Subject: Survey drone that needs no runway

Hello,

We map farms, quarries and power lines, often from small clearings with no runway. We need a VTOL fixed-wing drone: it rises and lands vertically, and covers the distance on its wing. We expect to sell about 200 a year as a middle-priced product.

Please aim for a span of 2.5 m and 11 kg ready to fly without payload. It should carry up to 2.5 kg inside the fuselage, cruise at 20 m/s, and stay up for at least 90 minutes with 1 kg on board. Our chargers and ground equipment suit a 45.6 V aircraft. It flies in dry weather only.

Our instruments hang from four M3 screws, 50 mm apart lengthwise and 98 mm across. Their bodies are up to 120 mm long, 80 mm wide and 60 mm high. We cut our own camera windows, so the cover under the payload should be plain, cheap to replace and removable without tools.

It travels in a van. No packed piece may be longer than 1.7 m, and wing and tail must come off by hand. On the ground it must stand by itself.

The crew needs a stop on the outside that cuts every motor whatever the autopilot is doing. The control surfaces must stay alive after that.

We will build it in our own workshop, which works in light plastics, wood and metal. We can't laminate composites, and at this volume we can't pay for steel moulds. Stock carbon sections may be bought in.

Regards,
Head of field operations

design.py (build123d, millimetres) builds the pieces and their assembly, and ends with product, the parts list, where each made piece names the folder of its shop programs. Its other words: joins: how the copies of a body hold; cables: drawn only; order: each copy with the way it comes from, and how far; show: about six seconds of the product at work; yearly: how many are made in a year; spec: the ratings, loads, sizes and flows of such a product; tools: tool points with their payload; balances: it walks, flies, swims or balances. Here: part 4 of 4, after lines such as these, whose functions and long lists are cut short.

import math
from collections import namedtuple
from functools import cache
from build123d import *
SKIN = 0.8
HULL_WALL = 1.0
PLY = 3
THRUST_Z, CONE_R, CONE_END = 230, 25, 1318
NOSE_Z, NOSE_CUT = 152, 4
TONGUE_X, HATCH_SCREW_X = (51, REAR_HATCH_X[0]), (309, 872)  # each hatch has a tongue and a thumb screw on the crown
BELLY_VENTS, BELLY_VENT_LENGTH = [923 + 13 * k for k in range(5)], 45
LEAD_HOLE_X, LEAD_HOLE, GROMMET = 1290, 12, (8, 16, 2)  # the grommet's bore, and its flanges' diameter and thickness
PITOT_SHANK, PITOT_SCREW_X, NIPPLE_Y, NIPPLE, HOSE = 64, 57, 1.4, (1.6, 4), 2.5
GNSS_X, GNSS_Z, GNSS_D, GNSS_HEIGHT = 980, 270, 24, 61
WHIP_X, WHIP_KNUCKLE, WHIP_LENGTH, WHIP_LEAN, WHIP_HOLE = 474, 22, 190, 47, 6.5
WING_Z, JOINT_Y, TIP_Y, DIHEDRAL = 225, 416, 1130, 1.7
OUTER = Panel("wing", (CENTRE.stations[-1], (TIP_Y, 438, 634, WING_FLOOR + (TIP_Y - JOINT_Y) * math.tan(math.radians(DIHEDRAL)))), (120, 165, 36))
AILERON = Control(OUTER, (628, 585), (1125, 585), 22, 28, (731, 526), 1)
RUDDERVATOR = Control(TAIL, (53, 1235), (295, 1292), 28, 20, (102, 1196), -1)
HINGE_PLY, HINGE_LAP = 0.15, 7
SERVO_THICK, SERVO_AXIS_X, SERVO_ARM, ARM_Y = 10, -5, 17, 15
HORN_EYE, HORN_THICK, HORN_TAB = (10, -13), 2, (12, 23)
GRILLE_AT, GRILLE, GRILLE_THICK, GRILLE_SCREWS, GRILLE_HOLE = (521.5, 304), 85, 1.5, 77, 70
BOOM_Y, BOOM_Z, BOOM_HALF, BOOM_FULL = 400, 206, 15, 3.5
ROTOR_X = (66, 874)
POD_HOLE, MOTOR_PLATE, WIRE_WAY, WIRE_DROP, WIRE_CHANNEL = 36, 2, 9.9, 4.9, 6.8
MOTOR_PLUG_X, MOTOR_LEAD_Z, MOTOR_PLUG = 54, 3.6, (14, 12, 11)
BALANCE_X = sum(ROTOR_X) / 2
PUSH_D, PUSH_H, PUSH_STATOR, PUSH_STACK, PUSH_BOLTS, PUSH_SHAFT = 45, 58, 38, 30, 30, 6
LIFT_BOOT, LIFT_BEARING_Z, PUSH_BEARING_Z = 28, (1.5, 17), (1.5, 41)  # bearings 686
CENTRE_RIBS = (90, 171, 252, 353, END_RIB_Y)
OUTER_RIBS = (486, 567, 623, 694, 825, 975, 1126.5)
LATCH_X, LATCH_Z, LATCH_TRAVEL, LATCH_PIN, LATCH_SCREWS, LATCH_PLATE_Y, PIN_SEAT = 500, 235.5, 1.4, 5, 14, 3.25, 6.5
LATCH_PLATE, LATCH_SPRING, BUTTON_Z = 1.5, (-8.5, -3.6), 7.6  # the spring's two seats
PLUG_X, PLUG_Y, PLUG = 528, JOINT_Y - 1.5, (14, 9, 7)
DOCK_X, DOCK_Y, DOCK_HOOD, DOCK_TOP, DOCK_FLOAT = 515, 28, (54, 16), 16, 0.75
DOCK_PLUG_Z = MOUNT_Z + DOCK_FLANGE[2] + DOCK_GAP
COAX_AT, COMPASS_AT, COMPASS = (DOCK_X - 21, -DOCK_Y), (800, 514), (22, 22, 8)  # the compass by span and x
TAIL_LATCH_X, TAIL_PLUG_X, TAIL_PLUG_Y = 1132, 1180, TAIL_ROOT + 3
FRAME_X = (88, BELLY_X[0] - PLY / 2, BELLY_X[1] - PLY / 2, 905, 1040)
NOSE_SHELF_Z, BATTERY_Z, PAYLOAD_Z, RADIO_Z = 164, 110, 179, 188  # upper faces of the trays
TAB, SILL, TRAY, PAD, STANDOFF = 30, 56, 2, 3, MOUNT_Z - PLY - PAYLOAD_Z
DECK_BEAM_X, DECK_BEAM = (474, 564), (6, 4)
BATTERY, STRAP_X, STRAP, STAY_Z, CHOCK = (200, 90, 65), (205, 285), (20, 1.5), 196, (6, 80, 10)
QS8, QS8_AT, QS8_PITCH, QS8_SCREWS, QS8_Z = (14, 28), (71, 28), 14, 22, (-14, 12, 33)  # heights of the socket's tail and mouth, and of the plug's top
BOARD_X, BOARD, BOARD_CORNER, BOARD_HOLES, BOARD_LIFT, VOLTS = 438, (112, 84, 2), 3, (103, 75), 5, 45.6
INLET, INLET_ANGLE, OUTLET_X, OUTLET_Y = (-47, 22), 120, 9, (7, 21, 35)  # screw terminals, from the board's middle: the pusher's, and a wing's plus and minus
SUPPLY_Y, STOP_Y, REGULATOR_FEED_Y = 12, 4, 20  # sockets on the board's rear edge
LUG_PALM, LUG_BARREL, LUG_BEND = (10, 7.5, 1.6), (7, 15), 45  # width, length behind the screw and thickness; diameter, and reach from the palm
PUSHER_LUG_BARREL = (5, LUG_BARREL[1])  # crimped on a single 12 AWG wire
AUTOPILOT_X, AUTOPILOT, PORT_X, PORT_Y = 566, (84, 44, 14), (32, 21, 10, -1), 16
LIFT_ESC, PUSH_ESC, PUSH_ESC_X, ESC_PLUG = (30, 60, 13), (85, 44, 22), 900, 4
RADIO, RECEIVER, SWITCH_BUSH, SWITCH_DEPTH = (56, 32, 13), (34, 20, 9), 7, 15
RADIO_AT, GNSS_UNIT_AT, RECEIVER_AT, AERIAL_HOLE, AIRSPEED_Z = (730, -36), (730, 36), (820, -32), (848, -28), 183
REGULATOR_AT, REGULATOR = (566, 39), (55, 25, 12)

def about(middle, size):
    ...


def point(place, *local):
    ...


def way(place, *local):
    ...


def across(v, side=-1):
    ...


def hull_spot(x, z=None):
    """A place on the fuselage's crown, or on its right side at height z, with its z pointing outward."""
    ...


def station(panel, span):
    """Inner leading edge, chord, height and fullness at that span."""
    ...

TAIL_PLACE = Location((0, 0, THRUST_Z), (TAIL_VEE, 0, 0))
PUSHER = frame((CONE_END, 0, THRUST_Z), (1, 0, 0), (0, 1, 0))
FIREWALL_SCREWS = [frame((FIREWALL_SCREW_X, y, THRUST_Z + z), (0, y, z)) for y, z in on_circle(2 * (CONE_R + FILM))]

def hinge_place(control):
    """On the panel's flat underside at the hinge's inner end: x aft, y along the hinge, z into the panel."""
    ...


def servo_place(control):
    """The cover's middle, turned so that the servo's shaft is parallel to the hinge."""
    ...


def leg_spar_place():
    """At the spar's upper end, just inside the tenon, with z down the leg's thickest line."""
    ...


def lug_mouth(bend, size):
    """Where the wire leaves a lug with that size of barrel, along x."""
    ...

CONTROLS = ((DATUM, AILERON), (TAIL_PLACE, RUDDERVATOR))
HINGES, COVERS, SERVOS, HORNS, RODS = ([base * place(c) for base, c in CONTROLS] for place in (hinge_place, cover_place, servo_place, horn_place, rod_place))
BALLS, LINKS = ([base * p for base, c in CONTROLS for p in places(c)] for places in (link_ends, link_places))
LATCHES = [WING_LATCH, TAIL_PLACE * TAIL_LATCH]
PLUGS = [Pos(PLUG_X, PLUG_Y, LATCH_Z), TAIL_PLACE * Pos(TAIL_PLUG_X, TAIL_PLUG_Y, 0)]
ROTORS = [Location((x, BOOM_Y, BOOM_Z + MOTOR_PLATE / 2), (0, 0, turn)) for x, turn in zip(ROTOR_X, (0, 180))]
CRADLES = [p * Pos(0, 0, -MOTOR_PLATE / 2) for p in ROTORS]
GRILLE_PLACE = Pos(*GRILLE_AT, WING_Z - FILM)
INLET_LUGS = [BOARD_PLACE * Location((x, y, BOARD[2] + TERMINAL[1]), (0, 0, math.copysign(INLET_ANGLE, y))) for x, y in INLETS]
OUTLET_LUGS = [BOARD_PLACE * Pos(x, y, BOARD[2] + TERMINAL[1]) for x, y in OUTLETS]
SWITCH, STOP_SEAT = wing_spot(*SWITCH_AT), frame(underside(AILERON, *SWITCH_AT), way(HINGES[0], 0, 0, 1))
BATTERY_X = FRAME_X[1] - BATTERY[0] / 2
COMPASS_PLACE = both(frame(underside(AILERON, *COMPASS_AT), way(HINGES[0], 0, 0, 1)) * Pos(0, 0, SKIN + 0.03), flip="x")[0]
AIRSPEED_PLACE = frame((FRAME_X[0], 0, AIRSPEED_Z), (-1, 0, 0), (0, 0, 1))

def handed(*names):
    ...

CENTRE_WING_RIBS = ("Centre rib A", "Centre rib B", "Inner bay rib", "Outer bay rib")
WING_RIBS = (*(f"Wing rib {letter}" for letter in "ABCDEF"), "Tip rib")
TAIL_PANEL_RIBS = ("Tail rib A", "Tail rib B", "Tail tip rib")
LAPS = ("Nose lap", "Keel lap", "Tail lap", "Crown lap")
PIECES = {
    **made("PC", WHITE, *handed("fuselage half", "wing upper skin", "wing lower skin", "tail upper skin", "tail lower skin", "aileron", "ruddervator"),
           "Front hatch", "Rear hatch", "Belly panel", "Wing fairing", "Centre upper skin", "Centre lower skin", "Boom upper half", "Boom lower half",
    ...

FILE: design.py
# Bodies, joints and drives

Hand = namedtuple("Hand", "name number sign")
HANDS = (Hand("Left", 1, -1), Hand("Right", 2, 1))
SURFACES = (("wing", "Aileron"), ("tail", "Ruddervator"))


def of(hand, name, k=0):
    """That side's copy number k of a piece; a name in small letters is of a handed piece."""
    return f"{name}-{2 * k + hand.number}" if name[0].isupper() else f"{hand.name} {name}-1"


def each(hand, *names, k=0):
    return [of(hand, n, k) for n in names]


def batch(hand, name, count, k=0):
    return [of(hand, name, count * k + i) for i in range(count)]


def numbered(name, *numbers):
    return [f"{name}-{n}" for n in numbers]


def four(name):
    return numbered(name, 1, 2, 3, 4)


def compass(hand):
    """It lies in the left wing, 400 mm from the nearest motor lead, and is reached through the servo's opening."""
    return ["Compass-1"] if hand.sign < 0 else []


def stop_pieces(hand):
    """The stop lies in the right wing, 0.5 m outboard of the lift rotors' discs."""
    return ["Arming switch-1", "Switch nut-1", "Stop plug-1"] if hand.sign > 0 else []


def xyz(v, sign=1):
    return [round(c, 5) for c in across(v, sign)]


def pivot(hand, place, *at):
    """A hinge along a place's y. On both sides it turns positive as the trailing edge goes down."""
    return {"at": xyz(point(place, *at), hand.sign), "axis": xyz(way(place, 0, hand.sign, 0), hand.sign)}


def servo_angle(control, deflection):
    """What the servo turns for that deflection of its surface, from the four-bar linkage."""
    axle = point(hinge_place(control).inverse() * servo_place(control), SERVO_AXIS_X, 0, SERVO_THICK / 2)
    hinge, turn = Vector(0, SKIN + HINGE_PLY / 2), lambda v, angle: v.rotate(Axis.Z, -angle)
    reach = hinge + turn(Vector(HORN_EYE) - hinge, deflection) - Vector(axle.X, axle.Z)
    rod = (Vector(HORN_EYE) - Vector(axle.X, axle.Z - SERVO_ARM)).length
    inner = math.acos((SERVO_ARM ** 2 + reach.length ** 2 - rod ** 2) / (2 * SERVO_ARM * reach.length))
    return round(math.degrees(inner - math.atan2(reach.X, -reach.Y)), 1)


def mechanism():
    bodies, joints, loops, stops, springs, drives = {"airframe": ["Right fuselage half-1"]}, [], [], [], [], []

    def joint(name, kind, parent, members, **more):
        bodies[name] = members
        joints.append({"name": name, "type": kind, "on": parent, "moves": name, **more})

    # Torques are the motors' constants, 0.037 and 0.042 N m/A, at their steady and peak currents; speeds are without load
    for k, end in enumerate(("front", "rear")):
        for h in HANDS:
            name, prop = f"{end} {h.name.lower()} rotor", f"Lift propeller {'cw' if (k + h.number) % 2 else 'ccw'}-{k + 1}"
            joint(name, "hinge", "airframe", [of(h, "Lift motor bell", k), prop, *batch(h, "Propeller screw", 2, k)], at=xyz(ROTORS[k].position, h.sign), axis=[0, 0, 1])
            drives.append({"joint": name, "by": each(h, "Lift motor stator", "Lift motor bell", k=k), "rated": 0.9, "peak": 1.45, "speed": 11900 * 6})
    joint("pusher", "hinge", "airframe", ["Pusher motor bell-1", "Pusher propeller-1", "Propeller washer-1", "Propeller nut-1"], at=xyz(PUSHER.position), axis=[1, 0, 0])
    drives.append({"joint": "pusher", "by": ["Pusher motor stator-1", "Pusher motor bell-1"], "rated": 1.4, "peak": 2.0, "speed": 10500 * 6})

    for k, ((panel_name, surface_name), (_, control)) in enumerate(zip(SURFACES, CONTROLS)):
        for h in HANDS:
            panel, surface = (f"{h.name} {n}".lower() for n in (panel_name, surface_name))
            latch, plate_name, pin = f"{panel} latch", of(h, "Latch plate", k), of(h, "Latch pin", k)
            inside = ([*each(h, "Root rib", *WING_RIBS, "Spar web", "joiner box", "Main joiner", "Rear joiner", "Wing stringer", "wing nose strip"),
                       *batch(h, "Spar cap", 2), pin, *compass(h), *stop_pieces(h)],
                      [*each(h, "Tail root rib", *TAIL_PANEL_RIBS, "Tail spar", "Tail joiner", "Tail nose strip"),
                       *each(h, "Latch housing", "Latch spring", k=1), *batch(h, "Latch screw", 2, 1)])[k]
            members = [*each(h, f"{panel_name} upper skin", f"{panel_name} lower skin", *(f"{surface_name} {n}" for n in ("web", "hinge", "servo cover"))), *inside,
                       *each(h, "Servo doubler", "Servo case", "Servo plug", k=k), *(c for n in ("Cover screw", "Cover insert", "Servo screw") for c in batch(h, n, 4, k))]
            spot = lambda z: xyz(point(LATCHES[k], 0, LATCH_PLATE_Y, z), h.sign)
            holder = ("airframe", panel)[k]
            joint(panel, "slide", "airframe", members, at=spot(0), axis=xyz(way(PLUGS[k], 0, 1, 0), h.sign), range=[0, (160, 40)[k]],
                  comes_out=True, after={latch: LATCH_TRAVEL}, holds_by=[plate_name, pin])
            joint(latch, "slide", holder, [plate_name, of(h, f"{panel_name.title()} latch button")], at=spot(0), axis=xyz(way(LATCHES[k], 0, 0, -1), h.sign), range=[0, LATCH_TRAVEL])
            stops += [{"joint": latch, "at": 0, "between": [plate_name, pin]}, {"joint": latch, "at": LATCH_TRAVEL, "between": [plate_name, of(h, "Latch housing", k)]}]
            springs.append({"copy": of(h, "Latch spring", k), "from": [holder, spot(LATCH_SPRING[0])], "to": [latch, spot(LATCH_SPRING[1])]})

            joint(f"{surface} servo", "hinge", panel, [of(h, "Servo arm", k), *each(h, "Ball stud", "Ball nut", k=2 * k)],
                  **pivot(h, SERVOS[k], SERVO_AXIS_X, 8, SERVO_THICK / 2), range=[servo_angle(control, -control.up), servo_angle(control, control.down)])
            # The pushrod has a ball at this end too
            joint(f"{surface} rod", "hinge", f"{surface} servo", [of(h, f"{surface_name} pushrod"), *batch(h, "Ball link", 2, k), *batch(h, "Rod nut", 2, k)],
                  at=xyz(BALLS[2 * k].position, h.sign), axis=pivot(h, HINGES[k], 0, 0, 0)["axis"])
            joint(surface, "hinge", panel, [*each(h, surface_name.lower(), f"{surface_name} skin"), *each(h, "Horn", "Horn pad", k=k), *each(h, "Ball stud", "Ball nut", k=2 * k + 1)],
                  **pivot(h, HINGES[k], 0, 100, SKIN + HINGE_PLY / 2), range=[-control.up, control.down], flexes=of(h, f"{surface_name} hinge"))
            loops.append({"between": [f"{surface} rod", surface], "at": xyz(BALLS[2 * k + 1].position, h.sign), "axis": joints[-1]["axis"], "type": "ball"})
            drives.append({"joint": f"{surface} servo", "by": each(h, "Servo case", "Servo arm", k=k), "rated": 0.3, "peak": 0.9, "speed": 500})
    return {"bodies": bodies, "joints": joints, "loops": loops, "stops": stops, "springs": springs, "drives": drives}


def joins():
    found = []

    def join(first, others, how="glue"):
        found.extend([a, b, how] for a in first for b in others)

    one = lambda *names: [f"{n}-1" for n in names]
    halves, centre = one(*handed("fuselage half")), one("Centre upper skin", "Centre lower skin")
    join(halves[:1], halves[1:])
    join(one("Nose frame", "Main frame", "Bay frame", "Rear frame", "Tail frame", "Nose shelf", "Battery tray", "Wing deck", "Radio tray",
             "Tail yoke", "Nose cap", "Ventral fin", "Antenna pad", "Front hatch lug", "Rear hatch lug", *LAPS), halves)
    for a, *others in (("Nose shelf", "Nose frame"), ("Battery tray", "Nose frame", "Main frame", "Battery chock"), ("Wing deck", "Main frame", "Bay frame"),
                       ("Radio tray", "Bay frame", "Rear frame", "Tail frame"), ("Front hatch tongue", "Front hatch"), ("Rear hatch tongue", "Rear hatch"),
                       ("Antenna jack", "Antenna pad"), ("Centre upper skin", "Centre lower skin", "Wing fairing")):
        join(one(a), one(*others))
    join(one("Radio tray"), one("Telemetry radio", "Satellite receiver", "Control receiver"))  # self-adhesive hook-and-loop tape
    for seat, device in (("Nose frame", "Airspeed sensor"), ("Payload tray", "Servo regulator"), ("Left wing lower skin", "Compass")):
        join(one(seat), one(device))  # self-adhesive hook-and-loop tape
    join(one("Autopilot pad"), one("Autopilot", "Payload tray"))  # double-sided tape
    join(numbered("Fin tube", 1, 2), one("Tail yoke", "Ventral fin"))
    join(numbered("Battery strap", 1, 2), numbered("Battery", 1, 2), "tie")
    join(numbered("Cable tie", 1, 2), one("Pusher controller", "Radio tray"), "tie")
    join(one("Battery stay"), one("Main frame"), "tie")
    join(numbered("Terminal", *range(1, 9)), one("Power board"), "press")
    join([*numbered("Deck beam", 1, 2), *four("Wing washer")], one("Wing deck"))
    join(["Antenna jack-2"], one("Wing fairing"))
    for skin_name, cap in zip(centre, one("Centre upper cap", "Centre lower cap")):
        join([cap], [skin_name, "Centre web-1"])
    join(one("Middle nose strip"), centre)
    join(one("Dock carrier"), [*centre, *one("Centre web", "Rear spar")])
    # All inserts are knurled, and are pressed in hot so that the PA12 flows into the knurl
    join(["Hatch insert-1"], one("Front hatch lug"), "press")
    join(["Hatch insert-2"], one("Rear hatch lug"), "press")
    join([*four("Socket insert"), "Pitot insert-1"], one("Nose shelf"), "press")
    join(four("Plug insert"), one("Dock carrier"), "press")
    for h in HANDS:
        join(each(h, "Keel beam"), [of(h, "fuselage half"), *one("Main frame", "Bay frame", "Wing deck", "Radio tray")])
        join(each(h, "Bay sill"), each(h, "fuselage half", "Keel beam"))
        join([of(h, "Belly catch"), *batch(h, "Belly tongue", 3)], one("Belly panel"))
        join(each(h, "Belly catch"), each(h, "fuselage half"), "snap")
        join(each(h, "Battery plug"), each(h, "Battery socket"), "press")  # held by its sprung contacts, and pulled by hand
        join(each(h, "tail stub"), [of(h, "fuselage half"), *each(h, "Servo socket", "Latch pin", k=1)])
        join(each(h, "Latch pin", k=1), one("Tail yoke"))

        join(each(h, *CENTRE_WING_RIBS, "End rib"), [*centre, *one("Main spar", "Rear spar", "Centre web")])
        join(batch(h, "Spar packer", 3), one("Main spar", "Centre web"))
        join(each(h, "Front wing hardpoint", "Front boom hardpoint"), one("Centre web"))
        join(batch(h, "Centre stringer", 3), [centre[0], *each(h, *CENTRE_WING_RIBS)])
        join(each(h, "centre nose strip"), centre)
        join(each(h, "Grille doubler"), centre[1:])
        join(batch(h, "Cover insert", 4, 2), each(h, "Grille doubler"), "press")
        join(each(h, "Servo socket"), each(h, "End rib"))
        join(batch(h, "Lift controller", 2), each(h, "Grille"))  # heat-conducting adhesive tape
        shells = each(h, "Boom upper half", "Boom lower half")
        for k, (end, spar) in enumerate((("Front", "Main spar"), ("Rear", "Rear spar"))):
            join(each(h, f"{end} wing hardpoint", f"{end} boom hardpoint"), [*centre, *one(spar)])
            join([of(h, "Wing insert", k)], each(h, f"{end} wing hardpoint"), "press")
            join([of(h, "Wing spacer", k)], [of(h, "Wing washer", k)])
            join([of(h, "Boom washer", k)], each(h, "Pylon core"))
            join([of(h, "Boom washer", 2 + k)], each(h, f"{end} boom hardpoint"))
            join(batch(h, "Cradle insert", 4, k), [of(h, "Motor cradle", k)], "press")
            join([of(h, "Motor plug", k)], [of(h, "Motor socket", k)], "press")  # held by its sprung contacts
            join([of(h, "Motor socket", k)], [of(h, "Motor cradle", k)], "rests")
        join([of(h, "Pylon core"), *batch(h, "Motor cradle", 2), *batch(h, "Seam strip", 2)], shells)
        join([shells[0], *batch(h, "Boom stringer", 2)], shells[1:])
        join(batch(h, "Boom stringer", 2, 1), shells[:1])
        join(batch(h, "Boom stringer", 4), [of(h, "Pylon core"), *batch(h, "Motor cradle", 2)])
        join(each(h, "leg"), each(h, "Pylon core", "Boom lower half", "Leg spar"))

        wing, tail_skins = (each(h, f"{n} upper skin", f"{n} lower skin") for n in ("wing", "tail"))
        join(each(h, "Root rib", *WING_RIBS, "Aileron web", "joiner box", "wing nose strip"), wing)
        join([of(h, "Spar cap", 0)], [wing[1], of(h, "Spar web")])
        join([of(h, "Spar cap", 1)], [wing[0], of(h, "Spar web")])
        join(each(h, "Spar web"), each(h, "Root rib", *WING_RIBS[:-1]))
        join(each(h, "Wing stringer"), [wing[0], *each(h, *WING_RIBS[:-1])])
        join(each(h, "joiner box"), [*each(h, "Spar web", "Root rib", WING_RIBS[1]), *batch(h, "Spar cap", 2)])
        join(each(h, "Main joiner"), each(h, "Root rib", "joiner box"))
        join(each(h, "Rear joiner"), each(h, "Root rib", WING_RIBS[0]))
        join(each(h, "Latch pin", "Servo plug"), each(h, "Root rib"))
        join(each(h, "Tail root rib", *TAIL_PANEL_RIBS, "Ruddervator web", "Tail nose strip"), tail_skins)
        join(each(h, "Tail spar"), each(h, "Tail root rib", *TAIL_PANEL_RIBS[:2]))
        join(each(h, "Tail joiner"), each(h, "Tail root rib", TAIL_PANEL_RIBS[0]))
        join([of(h, "Servo plug", 1)], each(h, "Tail root rib"))
        for k, ((panel, surface), skins) in enumerate(zip(SURFACES, (wing, tail_skins))):
            join(skins[:1], skins[1:])
            join([of(h, "Servo doubler", k)], skins[1:])
            join(batch(h, "Cover insert", 4, k), [of(h, "Servo doubler", k)], "press")
            join(each(h, f"{surface} hinge"), [skins[1], of(h, f"{surface} skin")])
            join([of(h, surface.lower()), *each(h, "Horn", "Horn pad", k=k)], each(h, f"{surface} skin"))
            join([of(h, "Horn", k)], [of(h, "Horn pad", k)])
            join(each(h, f"{panel.title()} latch button"), [of(h, "Latch plate", k)])
    return found


# Order of assembly

UP, DOWN, FORE, AFT, LEFT, RIGHT = (0, 0, 1), (0, 0, -1), (-1, 0, 0), (1, 0, 0), (0, -1, 0), (0, 1, 0)


def put(names, side=None, travel=30, **more):
    names = [names] if isinstance(names, str) else names
    return {"put": [n if n[0] == "@" or n[-1].isdigit() else f"{n}-1" for n in names], **({"from": xyz(side), "travel": travel} if side else {}), **more}


def module(name, steps, side=None, travel=30, **more):
    """A group that is built aside, and the step that brings it in."""
    return [{"group": name, "steps": steps}, put(f"@{name}", side, travel, **more)]


def toward(hand, place, *local):
    return tuple(across(way(place, *local), hand.sign))


def latch_steps(h, k, rib):
    up, out = toward(h, LATCHES[k], 0, 0, 1), toward(h, LATCHES[k], 0, -1, 0)
    return module(f"{h.name} {SURFACES[k][0]} latch rib", [
        put(of(h, "Latch housing", k)), put(of(h, "Latch spring", k), up), put(of(h, "Latch plate", k), up), put(of(h, rib), out), put(batch(h, "Latch screw", 2, k), out)], up, 50)


def doubler_steps(h, name, k):
    up = toward(h, [*COVERS, GRILLE_PLACE][k], 0, 0, 1)
    return module(f"{name} with inserts", [put(name), put(batch(h, "Cover insert", 4, k), up)], up, 50)


def surface_steps(h, k):
    """Closing a panel: its control surface, upper skin, servo and pushrod."""
    panel, name = SURFACES[k]
    up, down, out = toward(h, HINGES[k], 0, 0, 1), toward(h, HINGES[k], 0, 0, -1), toward(h, BALLS[2 * k], 0, 0, 1)
    ends = [put(each(h, *names, k=i), toward(h, LINKS[i], -1, 0, 0)) for i in (2 * k, 2 * k + 1) for names in (["Rod nut"], ["Ball link", "Ball stud"])]
    return [put(of(h, f"{name} web"), up, 50), put(of(h, f"{name} hinge"), up, 50), put(of(h, f"{name} skin"), down),
            put(of(h, "Horn pad", k), up), put(of(h, "Horn", k), down), put(of(h, name.lower()), up), put(of(h, f"{panel} upper skin"), toward(h, PLUGS[k], 0, 0, 1), 80),
            *module(f"{h.name} {name} servo unit", [put(of(h, f"{name} servo cover")), put(each(h, "Servo case", "Servo arm", k=k), up), put(batch(h, "Servo screw", 4, k), down)], down),
            put(batch(h, "Cover screw", 4, k), down),
            *module(f"{h.name} {name} linkage", [put(of(h, f"{name} pushrod")), *ends], path=[xyz(Vector(out) * 8), xyz(Vector(down) * 30)]),
            put(batch(h, "Ball nut", 2, k), path=[xyz(Vector(out) * -5), xyz(Vector(down) * 30)])]


def unlatched(h, k):
    """The pin's cone presses the latch down as the panel slides home."""
    return {name: xyz(way(LATCHES[k], 0, 0, -LATCH_TRAVEL), h.sign) for name in (of(h, "Latch plate", k), of(h, f"{SURFACES[k][0].title()} latch button"))}


def stop_steps(h):
    """The switch is wired outside, on slack that then goes in with it through the hole."""
    return [put("Arming switch", tuple(way(SWITCH, 0, 0, -1)), 50), put("Switch nut", tuple(way(SWITCH, 0, 0, 1))), put("Stop plug", DOWN)] if h.sign > 0 else []


def wing_steps(h):
    """The joiners and the pin cure plugged into a master of the centre wing's end, which sets their pitch and keeps them parallel."""
    root = (0, -h.sign, 0)
    return module(f"{h.name} outer wing", [
        put(of(h, "wing lower skin")), put([of(h, "wing nose strip"), of(h, "Spar cap", 0), *compass(h)], UP, 80), put(of(h, "Spar web"), UP, 80),
        put(each(h, "Root rib", *WING_RIBS), UP, 80), put(of(h, "joiner box"), UP, 80), *doubler_steps(h, of(h, "Servo doubler"), 0),
        put([of(h, "Spar cap", 1), of(h, "Wing stringer")], UP, 60),
        put(each(h, "Main joiner", "Rear joiner", "Latch pin", "Servo plug"), root, 170), *surface_steps(h, 0), *stop_steps(h)], (0, h.sign, 0), 200, aside=unlatched(h, 0))


def tail_steps(h):
    """The panel is the jig for its stub, pin and socket, which are latched to it and then bonded to the fuselage."""
    up, root = toward(h, TAIL_PLACE, 0, 0, 1), toward(h, TAIL_PLACE, 0, -1, 0)
    return module(f"{h.name} tail panel", [
        put(of(h, "tail lower skin")), put(of(h, "Tail nose strip"), up), *latch_steps(h, 1, "Tail root rib"), put(each(h, *TAIL_PANEL_RIBS), up), *doubler_steps(h, of(h, "Servo doubler", 1), 1),
        put([*each(h, "Tail spar", "Tail joiner"), of(h, "Servo plug", 1)], root, 130), *surface_steps(h, 1), put(of(h, "Tail latch button"), up),
        put(of(h, "Latch pin", 1), root, aside=unlatched(h, 1)), put(of(h, "Servo socket", 1), root), put(of(h, "tail stub"), root, 50)], toward(h, TAIL_PLACE, 0, 1, 0), 60)


def boom_steps(h):
    """The motors' leads go in with the pylon core. Each motor is plugged on over its pod, and the plug is then pushed back into the cradle's neck."""
    sides, cradles, motors = ((0, -h.sign, 0), (0, h.sign, 0)), [], []
    core = module(f"{h.name} pylon", [put(of(h, "Pylon core")), put(batch(h, "Boom washer", 2), sides[1]), put(batch(h, "Boom nut", 2), DOWN),
                                      *(put(of(h, "Seam strip", k), side) for k, side in enumerate(sides))], UP, 50)
    for k, end in enumerate(("front", "rear")):
        cradles += module(f"{h.name} {end} motor mount", [put(of(h, "Motor cradle", k)), put(batch(h, "Cradle insert", 4, k), UP), put(of(h, "Motor plate", k), UP),
                                                          put(batch(h, "Plate screw", 4, k), UP)], UP)
        motors += [*module(f"{h.name} {end} motor lead", [put(of(h, "Motor socket", k)), put(of(h, "Motor plug", k), toward(h, CRADLES[k], -1, 0, 0))],
                           path=[[0, 0, MOTOR_LEAD_Z], xyz(way(CRADLES[k], -MOTOR_PLUG_X, 0, 0)), [0, 0, 50]]),
                   put([*each(h, "Lift motor base", "Lift motor stator", "Lift motor bell", k=k), *batch(h, "Lift motor bearing", 2, k)], UP, 50)]
    leg = module(f"{h.name} leg", [put(of(h, "leg")), put(of(h, "Leg spar"), toward(h, leg_spar_place(), 0, 0, -1), 190)], DOWN)
    return [*module(f"{h.name} boom", [put(of(h, "Boom lower half")), put(batch(h, "Boom stringer", 2), UP), *core, *cradles,
                                       *(put(of(h, "Boom stringer", 2 + k), side, 50) for k, side in enumerate(sides)), put(of(h, "Boom upper half"), UP, 50),
                                       *leg, *motors, put(batch(h, "Lift motor screw", 8), DOWN)], DOWN, 40),
            put(batch(h, "Boom screw", 2), UP, 80),
            *module(f"{h.name} controller bay", [put(of(h, "Grille")), put(batch(h, "Lift controller", 2), UP)], DOWN, 60), put(batch(h, "Cover screw", 4, 2), DOWN)]


def centre_wing_steps():
    """Both tubes cure on the mandrels of a master of the outer wing's root."""
    steps = [put("Centre lower skin"), put(["Centre lower cap", "Middle nose strip", *handed("centre nose strip")], UP), put("Centre web", UP, 50),
             *module("dock", [put("Dock carrier"), put(four("Plug insert"), DOWN), put(numbered("Dock plug", 1, 2), DOWN, 50), put(four("Plug screw"), DOWN)], UP, 70)]
    for h in HANDS:
        for k, end in enumerate(("Front", "Rear")):
            steps += module(f"{h.name} {end} hardpoint", [put(of(h, f"{end} wing hardpoint")), put(of(h, "Wing insert", k), DOWN)], UP, 50)
            steps += module(f"{h.name} {end} boom seat", [put(of(h, f"{end} boom hardpoint")), put(of(h, "Boom washer", 2 + k), FORE)], UP, 50)
        steps += [put([*each(h, *CENTRE_WING_RIBS), *batch(h, "Spar packer", 3)], UP, 50), *doubler_steps(h, of(h, "Grille doubler"), 2),
                  put(batch(h, "Centre stringer", 3), UP), *latch_steps(h, 0, "End rib"), put(of(h, "Servo socket"), (0, h.sign, 0))]
    whip = tuple(way(hull_spot(WHIP_X), 0, 0, 1))
    return module("centre wing", [
        *steps, put(["Main spar", "Rear spar"], RIGHT, 850), put("Centre upper cap", UP), put("Centre upper skin", UP, 50), put(numbered("Wing latch button", 1, 2), UP),
        *module("fairing", [put("Wing fairing"), put("Antenna jack-2", tuple(-c for c in whip), 80), put("Whip antenna", whip)], UP, 50),
        *(step for h in HANDS for step in boom_steps(h))], UP, 330)


def fuselage_steps():
    steps = [put("Main frame"), put("Battery tray", FORE), put("Battery chock", UP), put("Nose frame", FORE),
             *module("shelf", [put("Nose shelf"), put([*four("Socket insert"), "Pitot insert"], UP)], FORE), put("Airspeed sensor", FORE, 100),
             put("Wing deck", AFT), put("Bay frame", DOWN, 140), put([*numbered("Keel beam", 1, 2), *four("Wing washer")], DOWN, 160),
             put([*numbered("Deck beam", 1, 2), *four("Wing spacer")], DOWN, 160), *(put(of(h, "Bay sill"), (0, h.sign, 0)) for h in HANDS),
             put("Radio tray", AFT), put("Rear frame", AFT, 160), put("Tail frame", AFT),
             *module("lapped half", [put("Right fuselage half"), put(list(LAPS), LEFT)], RIGHT, 120), put(["Tail yoke", "Grommet"], LEFT, 120)]
    for k, end in enumerate(("Front", "Rear")):
        steps += module(f"{end} lug", [put(f"{end} hatch lug"), put(f"Hatch insert-{k + 1}", tuple(way(hull_spot(HATCH_SCREW_X[k]), 0, 0, 1)))], LEFT, 120)
    steps += [put("Left fuselage half", LEFT, 120), put("Nose cap", FORE), put(numbered("Fin tube", 1, 2), DOWN, 140), put("Ventral fin", DOWN, 130)]
    motor = ["Pusher motor base", "Pusher motor stator", "Pusher motor bell", *numbered("Pusher motor bearing", 1, 2)]
    return [*steps, *module("antenna foot", [put("Antenna pad"), put("Antenna jack-1", DOWN)], UP, 50),
            *module("pusher drive", [put("Firewall"), put(motor, AFT), put(four("Pusher motor screw"), FORE)], AFT, 40),
            *(put(f"Firewall screw-{k + 1}", tuple(way(p, 0, 0, 1))) for k, p in enumerate(FIREWALL_SCREWS)),
            put("Pusher controller", path=[[0, 0, 12], [-90, 0, 0], [0, 0, 120]]), put(numbered("Cable tie", 1, 2), in_place="tied"),
            *(put(name, path=[[0, 0, 5], [0, -at[1], 0], [0, 0, 120]]) for name, at in (("Telemetry radio", RADIO_AT), ("Satellite receiver", GNSS_UNIT_AT), ("Control receiver", RECEIVER_AT))),
            put(numbered("Battery socket", 1, 2), UP, 130), put(four("Socket screw"), UP, 130),
            put(numbered("Dock socket", 1, 2), UP, 100), put(four("Dock screw"), UP, 90), put([*four("Dock nut"), *numbered("Standoff", *range(1, 7))], DOWN, 160),
            put(numbered("Standoff screw", *range(1, 7)), UP, 90),
            *module("avionics", [put("Payload tray"), put([*four("Board spacer"), "Autopilot pad", "Servo regulator"], UP), put("Autopilot", UP),
                                 *module("board", [put("Power board"), put(numbered("Terminal", *range(1, 9)), UP)], UP),
                                 put(four("Board screw"), UP), put(four("Board nut"), DOWN)], DOWN, 130),
            put(numbered("Standoff screw", *range(7, 13)), DOWN, 120),
            *(put(of(h, "Inlet lug"), path=[[0, 0, 3], [15, -8 * h.sign, 0], [0, 0, 110]]) for h in HANDS), put([*numbered("Pusher lug", 1, 2), *four("Outlet lug")], UP, 110),
            put(numbered("Terminal screw", *range(1, 9)), UP, 110)]


def field_steps():
    steps = [*centre_wing_steps(), put(four("Wing screw"), DOWN, 160), *(step for h in HANDS for step in (*tail_steps(h), *wing_steps(h))),
             *module("belly", [put("Belly panel"), *(put(of(h, "Belly catch"), (0, h.sign, 0)) for h in HANDS),
                               *(put(batch(h, "Belly tongue", 3), (0, -h.sign, 0)) for h in HANDS)], DOWN, 130),
             put([*numbered("Lift propeller cw", 1, 2), *numbered("Lift propeller ccw", 1, 2)], UP, 60), put(numbered("Propeller screw", *range(1, 9)), UP, 60),
             put("Pusher propeller", AFT, 50), put("Propeller washer", AFT), put("Propeller nut", AFT), put("Satellite antenna", UP, 60),
             put("Pitot", FORE, 80), put("Pitot screw", UP, 130),
             *(put(f"Battery-{n}", path=[[0, 0, 12], [-64, 0, 0], [0, 0, 190]]) for n in (1, 2)),
             put(numbered("Battery strap", 1, 2), in_place="tied"), put("Battery stay", in_place="tied"), put(numbered("Battery plug", 1, 2), UP, 120)]
    for k, end in enumerate(("Front", "Rear")):
        tongue, bolt = hull_spot(TONGUE_X[k]), hull_spot(HATCH_SCREW_X[k])
        steps += [*module(f"{end} cover", [put(f"{end} hatch"), put(f"{end} hatch tongue", DOWN, 60)],
                          turn={"at": xyz(point(tongue, 0, 0, -HULL_WALL)), "axis": [0, -1, 0], "angle": 16}, path=[xyz(way(tongue, 10, 0, 1)), [0, 0, 120]]),
                  put(f"Hatch screw-{k + 1}", tuple(way(bolt, 0, 0, 1)))]
    return steps



BEND = 3.3  # cable diameters
AWG8, AWG12, AWG14, AWG16 = 6.3, 3.8, 3.4, 2.7  # over the insulation
SERVICE_WAVE = (30, 17, 8)  # its reach aft, the span of each flank, and its distance from the ribs
SERVICE_LOOP = (16.5, 5)  # in the root of a tail panel: its width, and its rise over the plug
PUSH_ESC_ENDS = about(PUSH_ESC_X, PUSH_ESC[0] + 2 * ESC_PLUG)
RED, DARK, PHASES = "red silicone", "black silicone", ("black silicone", "black silicone", "black silicone")


def cable(d, finish, points, body="airframe"):
    """A cable along straight runs, with its corners rounded."""
    points = [Vector(p) for p in points]
    ways = [(b - a).normalized() for a, b in zip(points, points[1:])]
    stations = [(points[0], ways[0])]
    for corner, a, b in zip(points[1:], ways, ways[1:]):
        reach = max(BEND * d * math.tan(math.radians(a.get_angle(b)) / 2), d)
        stations += [(corner - a * reach, a), (corner + b * reach, b)]
    return {"d": d, "finish": finish, "through": [[body, xyz(p), xyz(w)] for p, w in (*stations, (points[-1], ways[-1]))]}


def bundle(d, finishes, points, spread):
    """Two or three wires side by side; spread points from the middle to the first of them."""
    points, wires = [Vector(p) for p in points], []
    ways = [(b - a).normalized() for a, b in zip(points, points[1:])]
    for k, finish in enumerate(finishes):
        aside, run = Vector(spread).rotate(Axis((0, 0, 0), ways[0]), 360 * k / len(finishes)), []
        for p, a, b in zip(points, ways[:1] + ways, ways + ways[-1:]):
            aside -= a * (aside.dot(a + b) / a.dot(a + b))
            run.append(p + aside)
        wires.append(cable(d, finish, run))
    return wires


def from_lug(place, bend, length, size=LUG_BARREL):
    return [point(place * lug_mouth(bend, size), x, 0, 0) for x in (0, length)]


def service_wave(ribs, start, end):
    """(x, span) of the slack between two ribs, on which a controller or a servo comes out of the wing with its cover. The lead enters at x = start and leaves at end."""
    reach, flank, clear = SERVICE_WAVE
    inner, outer = ribs[0] + PLY + clear, ribs[1] - clear
    return [(start, inner), (start + reach, inner + flank), (start + reach, outer - flank), (end, outer)]


def power_cables():
    (x, y), front, (under, _, top) = QS8_AT, BATTERY_X - BATTERY[0] / 2, (NOSE_SHELF_Z + z for z in QS8_Z)
    (inner, outer), low, high = about(y, QS8_PITCH), under - 21, top + 21
    found = [cable(AWG8, RED, [(x, -inner, under), (x, -inner, low), (x, inner, low), (x, inner, under)]),
             *bundle(AWG8, (RED, DARK), [(front, y, high), (x, y, high), (x, y, top)], (0, QS8_PITCH / 2, 0)),
             *bundle(AWG8, (RED, DARK), [(front, -y, 160), (front - 26, -y, 160), (x + 38, -y, high), (x, -y, high), (x, -y, top)], (0, QS8_PITCH / 2, 0)),
             *bundle(AWG14, (RED, DARK, "blue silicone"), [(PUSH_ESC_ENDS[1], 0, 204), (1020, 0, 204), (1090, -13, 215), (1230, -13, 217), (1262, 0, 222),
                                                           (LEAD_HOLE_X, 0, 222), (LEAD_HOLE_X, 0, 189), (CONE_END + 4, 0, 189), (CONE_END + 4, 0, THRUST_Z - PUSH_D / 2)], (0, 0, 2))]
    pusher, *wing = (from_lug(place, LUG_BEND, 5.4, size) for place, size in zip(OUTLET_LUGS[1::2], (PUSHER_LUG_BARREL, LUG_BARREL, LUG_BARREL)))
    for h, finish in zip(HANDS, (DARK, RED)):
        side = lambda *points: [across(p, h.sign) for p in points]
        found += [cable(AWG8, finish, side((x, outer, under), (x, outer, low - 3), (104, 52, low + 1), (150, 56, 150), (225, 56, STAY_Z), *from_lug(INLET_LUGS[1], 0, 17)[::-1])),
                  cable(AWG12, finish, side(*pusher, (DECK_BEAM_X[0] + 10, OUTLET_Y[0], pusher[1].Z), (DOCK_X, 2, 204), (PUSH_ESC_ENDS[0], 2, 204)))]
        for colour, run, pole in zip((RED, DARK), wing, about(DOCK_Y, DOCK_HOOD[1] / 2)):
            found += bundle(AWG12, (colour, colour), side(*run, (DOCK_X - DOCK_HOOD[0] / 2, pole, run[1].Z)), (0, AWG12 / 2, 0))
        inboard, outboard = about(GRILLE_AT[1], LIFT_ESC[1] + 2 * ESC_PLUG)
        for start, esc, drop, rotor, aft in zip(about(DOCK_X, 28), about(GRILLE_AT[0], LIFT_ESC[0] + 3), (497, 515), ROTOR_X, (-1, 1)):
            waves = [*service_wave(CENTRE_RIBS[:2], start, start), *service_wave(CENTRE_RIBS[1:3], start, esc)]
            feed = lambda z: side((start, DOCK_Y + DOCK_HOOD[1] / 2, z), *((*p, z) for p in waves), (esc, inboard, z))
            pod = lambda *reaches: [(rotor - aft * reach, BOOM_Y, BOOM_Z + MOTOR_LEAD_Z) for reach in reaches]
            slack = [(rotor - aft * (236 - 20 * k), BOOM_Y - WIRE_WAY * (-1) ** k, BOOM_Z) for k in range(7)]
            found += [*bundle(AWG14, (RED, DARK), feed(WING_Z + 7.5), (1.8, 0, 0)), cable(1.8, "white silicone", feed(WING_Z + 11)),
                      *bundle(AWG16, PHASES, side((esc, outboard, 233), (esc, 360, 233), (drop, BOOM_Y - WIRE_DROP, 233), (drop, BOOM_Y - WIRE_DROP, BOOM_Z),
                                                  (drop + aft * 19, BOOM_Y - WIRE_WAY, BOOM_Z), *slack, *pod(96, MOTOR_PLUG_X + MOTOR_PLUG[0])), (0, 0, 1.6)),
                      # The motor's own leads lie flat, side by side, under the rim of its bell
                      *(cable(AWG16, phase, [p + (0, k * AWG16, 0) for p in side(*pod(MOTOR_PLUG_X - MOTOR_PLUG[0], LIFT_BOOT))]) for k, phase in enumerate(PHASES, -1))]
    return found

def signal_cables():
    top, level, frame_x = PAYLOAD_Z + PAD + AUTOPILOT[2] + 1, PAYLOAD_Z + PAD + AUTOPILOT[2] / 2, FRAME_X[2] + 8
    radio, plugs = RADIO_AT[0] - RADIO[0] / 2 - 1, RADIO_Z + 7

    def port(k, y, z=208):
        """Up from one of the autopilot's sockets and aft through the bay frame."""
        x, side = AUTOPILOT_X + PORT_X[k], math.copysign(PORT_Y, y)
        return [(x, side, top), (x, side, z), (frame_x, y, z)]

    def plug(x, y, z, lead=-16):
        return [(x + lead, y, z), (x, y, z)]

    edge, inlets, regulator = BOARD_X + BOARD[0] / 2, AUTOPILOT_X - AUTOPILOT[0] / 2 - 1, REGULATOR_AT[0] - REGULATOR[0] / 2 - 1
    flank, hood = [(AUTOPILOT_X - 10, -y, level) for y in (AUTOPILOT[1] / 2 + 1, 44)], DOCK_X + DOCK_HOOD[0] / 2
    leads = [[*port(1, -25), (765, -25, 208), *plug(RECEIVER_AT[0] - RECEIVER[0] / 2 - 1, RECEIVER_AT[1], RADIO_Z + 5)],
             [*port(2, -36), *plug(radio, RADIO_AT[1] - 6, plugs)],
             [*port(1, 25), *plug(PUSH_ESC_ENDS[0], 14, 204, -90)],
             [*port(2, 36), *plug(radio, GNSS_UNIT_AT[1] - 8, plugs)],
             [*plug(edge, STOP_Y, level, 8)[::-1], (510, 7, 199), (526, 8, 208), (526, DOCK_Y - DOCK_HOOD[1] / 2, 208)],
             [*plug(edge, REGULATOR_FEED_Y, level, 7)[::-1], (507, 42, level), *plug(regulator, REGULATOR_AT[1] + 5, PAYLOAD_Z + 8, -10)],
             [*flank, (385, -44, level), (345, -60, 185), (150, -62, 174), (96, -51, 178), (83, -22, AIRSPEED_Z), point(AIRSPEED_PLACE, 0, -10, 5)],
             [*(point(hull_spot(WHIP_X), 0, 0, z) for z in (-9.2, -20)), (*COAX_AT, 268), (*COAX_AT, DOCK_PLUG_Z + DOCK_TOP)],
             [*plug(hood, -DOCK_Y - 5, 208, 12)[::-1], (580, -32, 199), (frame_x, -30, 199), *plug(radio, RADIO_AT[1] + 8, plugs)],
             [*plug(radio + RADIO[0] + 2, GNSS_UNIT_AT[1] - 8, plugs, 16)[::-1], (880, 20, 238), (GNSS_X, 0, 238), (GNSS_X, 0, GNSS_Z - 10)]]
    in_wing = lambda x, span, z: (x, -span, station(OUTER, span)[2] + z)
    found = [*(cable(2.4, DARK, run) for run in leads), cable(3, DARK, [(edge, -SUPPLY_Y, level), (inlets, -SUPPLY_Y, level)]),
             cable(3, RED, [*plug(regulator, REGULATOR_AT[1] - 6, PAYLOAD_Z + 8, inlets - regulator - 11)[::-1], *plug(inlets, SUPPLY_Y, level, -11)]),
             cable(2.4, DARK, [(PLUG_X - 4, -PLUG_Y - PLUG[1], LATCH_Z), in_wing(PLUG_X - 4, 450, 9), in_wing(505, 680, 11), in_wing(505, 762, 11),
                               *(point(COMPASS_PLACE, 0, -COMPASS[1] / 2 - lead, 5) for lead in (9, 1))], "left wing"),
             cable(2.4, DARK, [(PLUG_X - 4, PLUG_Y + PLUG[1], LATCH_Z), *(across(in_wing(*p)) for p in ((PLUG_X - 4, 450, 9), (505, 680, 11), (505, 762, 11), (519, 812, 10))),
                               *(point(SWITCH, 0, -lead, -SKIN - SWITCH_DEPTH + 2.3) for lead in (15, 1))], "right wing")]
    (width, rise), back = SERVICE_LOOP, TAIL_PLUG_Y + PLUG[1]
    tail_loop = [(0, back, 0), (0, back + width, 0), (-width, back + width, 0), (-width, back, rise), (0, back, rise)]
    wing_run = [(PLUG_X, 460), *service_wave(OUTER_RIBS[:2], PLUG_X, PLUG_X), (PLUG_X, 640)]
    for h in HANDS:
        side, name = lambda *points: [across(p, h.sign) for p in points], h.name.lower()
        tail = lambda x, y, z=0: point(TAIL_PLACE, TAIL_PLUG_X + x, y, z)
        servo = lambda k, lead: [point(SERVOS[k], 0, y, 7) for y in (-18 - lead, -18)]
        found += [cable(3, DARK, side(*port(3, 1)[:2], (hood, DOCK_Y - 3, 208))),
                  cable(2.4, DARK, side(*port(0, 12), (FRAME_X[3], 12, 224), (1075, 2.5, 245), (TAIL_PLUG_X - 10, 2.5, 245), tail(0, 15), tail(0, TAIL_PLUG_Y - PLUG[1]))),
                  cable(2.4, DARK, side(*(tail(*p) for p in tail_loop), *servo(1, 5)), f"{name} tail"),
                  cable(2.4, DARK, side((DOCK_X, DOCK_Y + DOCK_HOOD[1] / 2, 240), (DOCK_X, 90, 240), (PLUG_X, 220, 241), (PLUG_X, 380, 241), (PLUG_X, 398, LATCH_Z), (PLUG_X, PLUG_Y - PLUG[1], LATCH_Z))),
                  cable(2.4, DARK, side((PLUG_X, PLUG_Y + PLUG[1], LATCH_Z), *((x, s, station(OUTER, s)[2] + 9) for x, s in wing_run), *servo(0, 15)), f"{name} wing"),
                  cable(HOSE, "clear silicone", side((PITOT_SHANK + NIPPLE[1], NIPPLE_Y, NOSE_Z), (FRAME_X[0] - 9, 2, NOSE_Z), point(AIRSPEED_PLACE, -13.5, 2, 9)))]
    start, slot = RECEIVER_AT[0] + RECEIVER[0] / 2, BELLY_VENTS[1]
    for aside, hanging in ((-1.5, [(919, 107), (927, 81), (943, 53)]), (1.5, [(921, 107), (932, 80), (970, 62)])):
        inside = [(start, AERIAL_HOLE[1], 193), (*AERIAL_HOLE, 193), (*AERIAL_HOLE, 172), (890, 16, 169), (slot, 16, 169), (slot, 16, 140)]
        found.append(cable(1.6, "light blue plastic", [(x, y + aside, z) for x, y, z in (*inside, *((x, 16, z) for x, z in hanging))]))
    return found


def flight(lift, push, roll=0, left=0, right=0, seconds=1.0):
    rotors = {f"{end} rotor": 360 * lift * sense for end, sense in (("front left", -1), ("front right", 1), ("rear left", 1), ("rear right", -1))}
    servos = {"left aileron servo": servo_angle(AILERON, roll), "right aileron servo": servo_angle(AILERON, -roll),
              "left ruddervator servo": servo_angle(RUDDERVATOR, left), "right ruddervator servo": servo_angle(RUDDERVATOR, right)}
    return {"move": {**rotors, "pusher": -360 * push, **servos}, "seconds": seconds, "steady": True}


product = {
    "name": "V2500 VTOL fixed-wing drone",
    "yearly": 200,
    "pieces": PIECES,
    **mechanism(),
    "joins": joins(),
    # 45.6 V: two 6-cell packs (250 A) in series, through their QS8 plugs and 8 AWG wire to the power board, where all heavy wires end in lugs on screw terminals
    #   with full payload it draws 63 A in hover and up to 111 A in transition; all five motors at their peak take 4 x 39 + 48 = 205 A, for a few seconds only
    #   the packs have slow 175 A fuses ahead of their plus leads, but no cut-out of their own: they are balanced on a charger outside, and the autopilot lands when their voltage is low
    #   each wing's outlet, fused at 80 A: for each lift controller (60 A) a pair of 12 AWG wires and of 40 A contacts in the dock, then 14 AWG,
    #     and three 16 AWG phases along the boom to the plug at its motor
    #   the pusher's outlet, fused at 60 A: 12 AWG to the pusher controller (115 A), and three 14 AWG phases through the tail cone to the pusher motor
    #   stop: the arming switch, wired to the board alone through the right dock and the right wing's plug, turns off the transistors in the return of all three outlets, whatever the autopilot does;
    #     it stops by closing, so that a broken lead can't stop the motors in flight
    # 5 V, 2 A: converter on the board, with the current and voltage signals, to the autopilot; from its sockets one multicore lead each to the
    #   telemetry radio, satellite receiver, control receiver and airspeed sensor
    # 6 V, 10 A: servo regulator to the autopilot's servo rail, for four servos of 2 A at stall; three-core leads from there to the tail servos and the
    #   pusher controller, and a multicore lead to each dock, for the aileron servo, two throttle signals and, on the left, the compass
    # Converter and regulator have fuses of their own, ahead of the motors' fuses and of the stop, so the aircraft can still be steered without its motors
    # Coaxial leads run to both antennas, the whip's through the left dock, and two hoses from the pitot to its sensor. The motors have no sensors and no brakes
    "cables": [*power_cables(), *signal_cables()],
    "order": [*fuselage_steps(), *field_steps()],
    "show": [flight(3, 0, seconds=1.2), flight(5, 2), flight(5, 4, 21, 15, -15), flight(5, 6, -21, -15, 15, 1.2), flight(5, 8, 0, -27, -27), flight(7, 9)],
    "tools": [{"on": "Payload tray-1", "at": [BALANCE_X, 0, PAYLOAD_Z - TRAY], "payload_kg": 2.5}],
    "balances": True,
    "spec": {"size": [None, 2500, None], "grams": 11000, "volts": VOLTS},
}
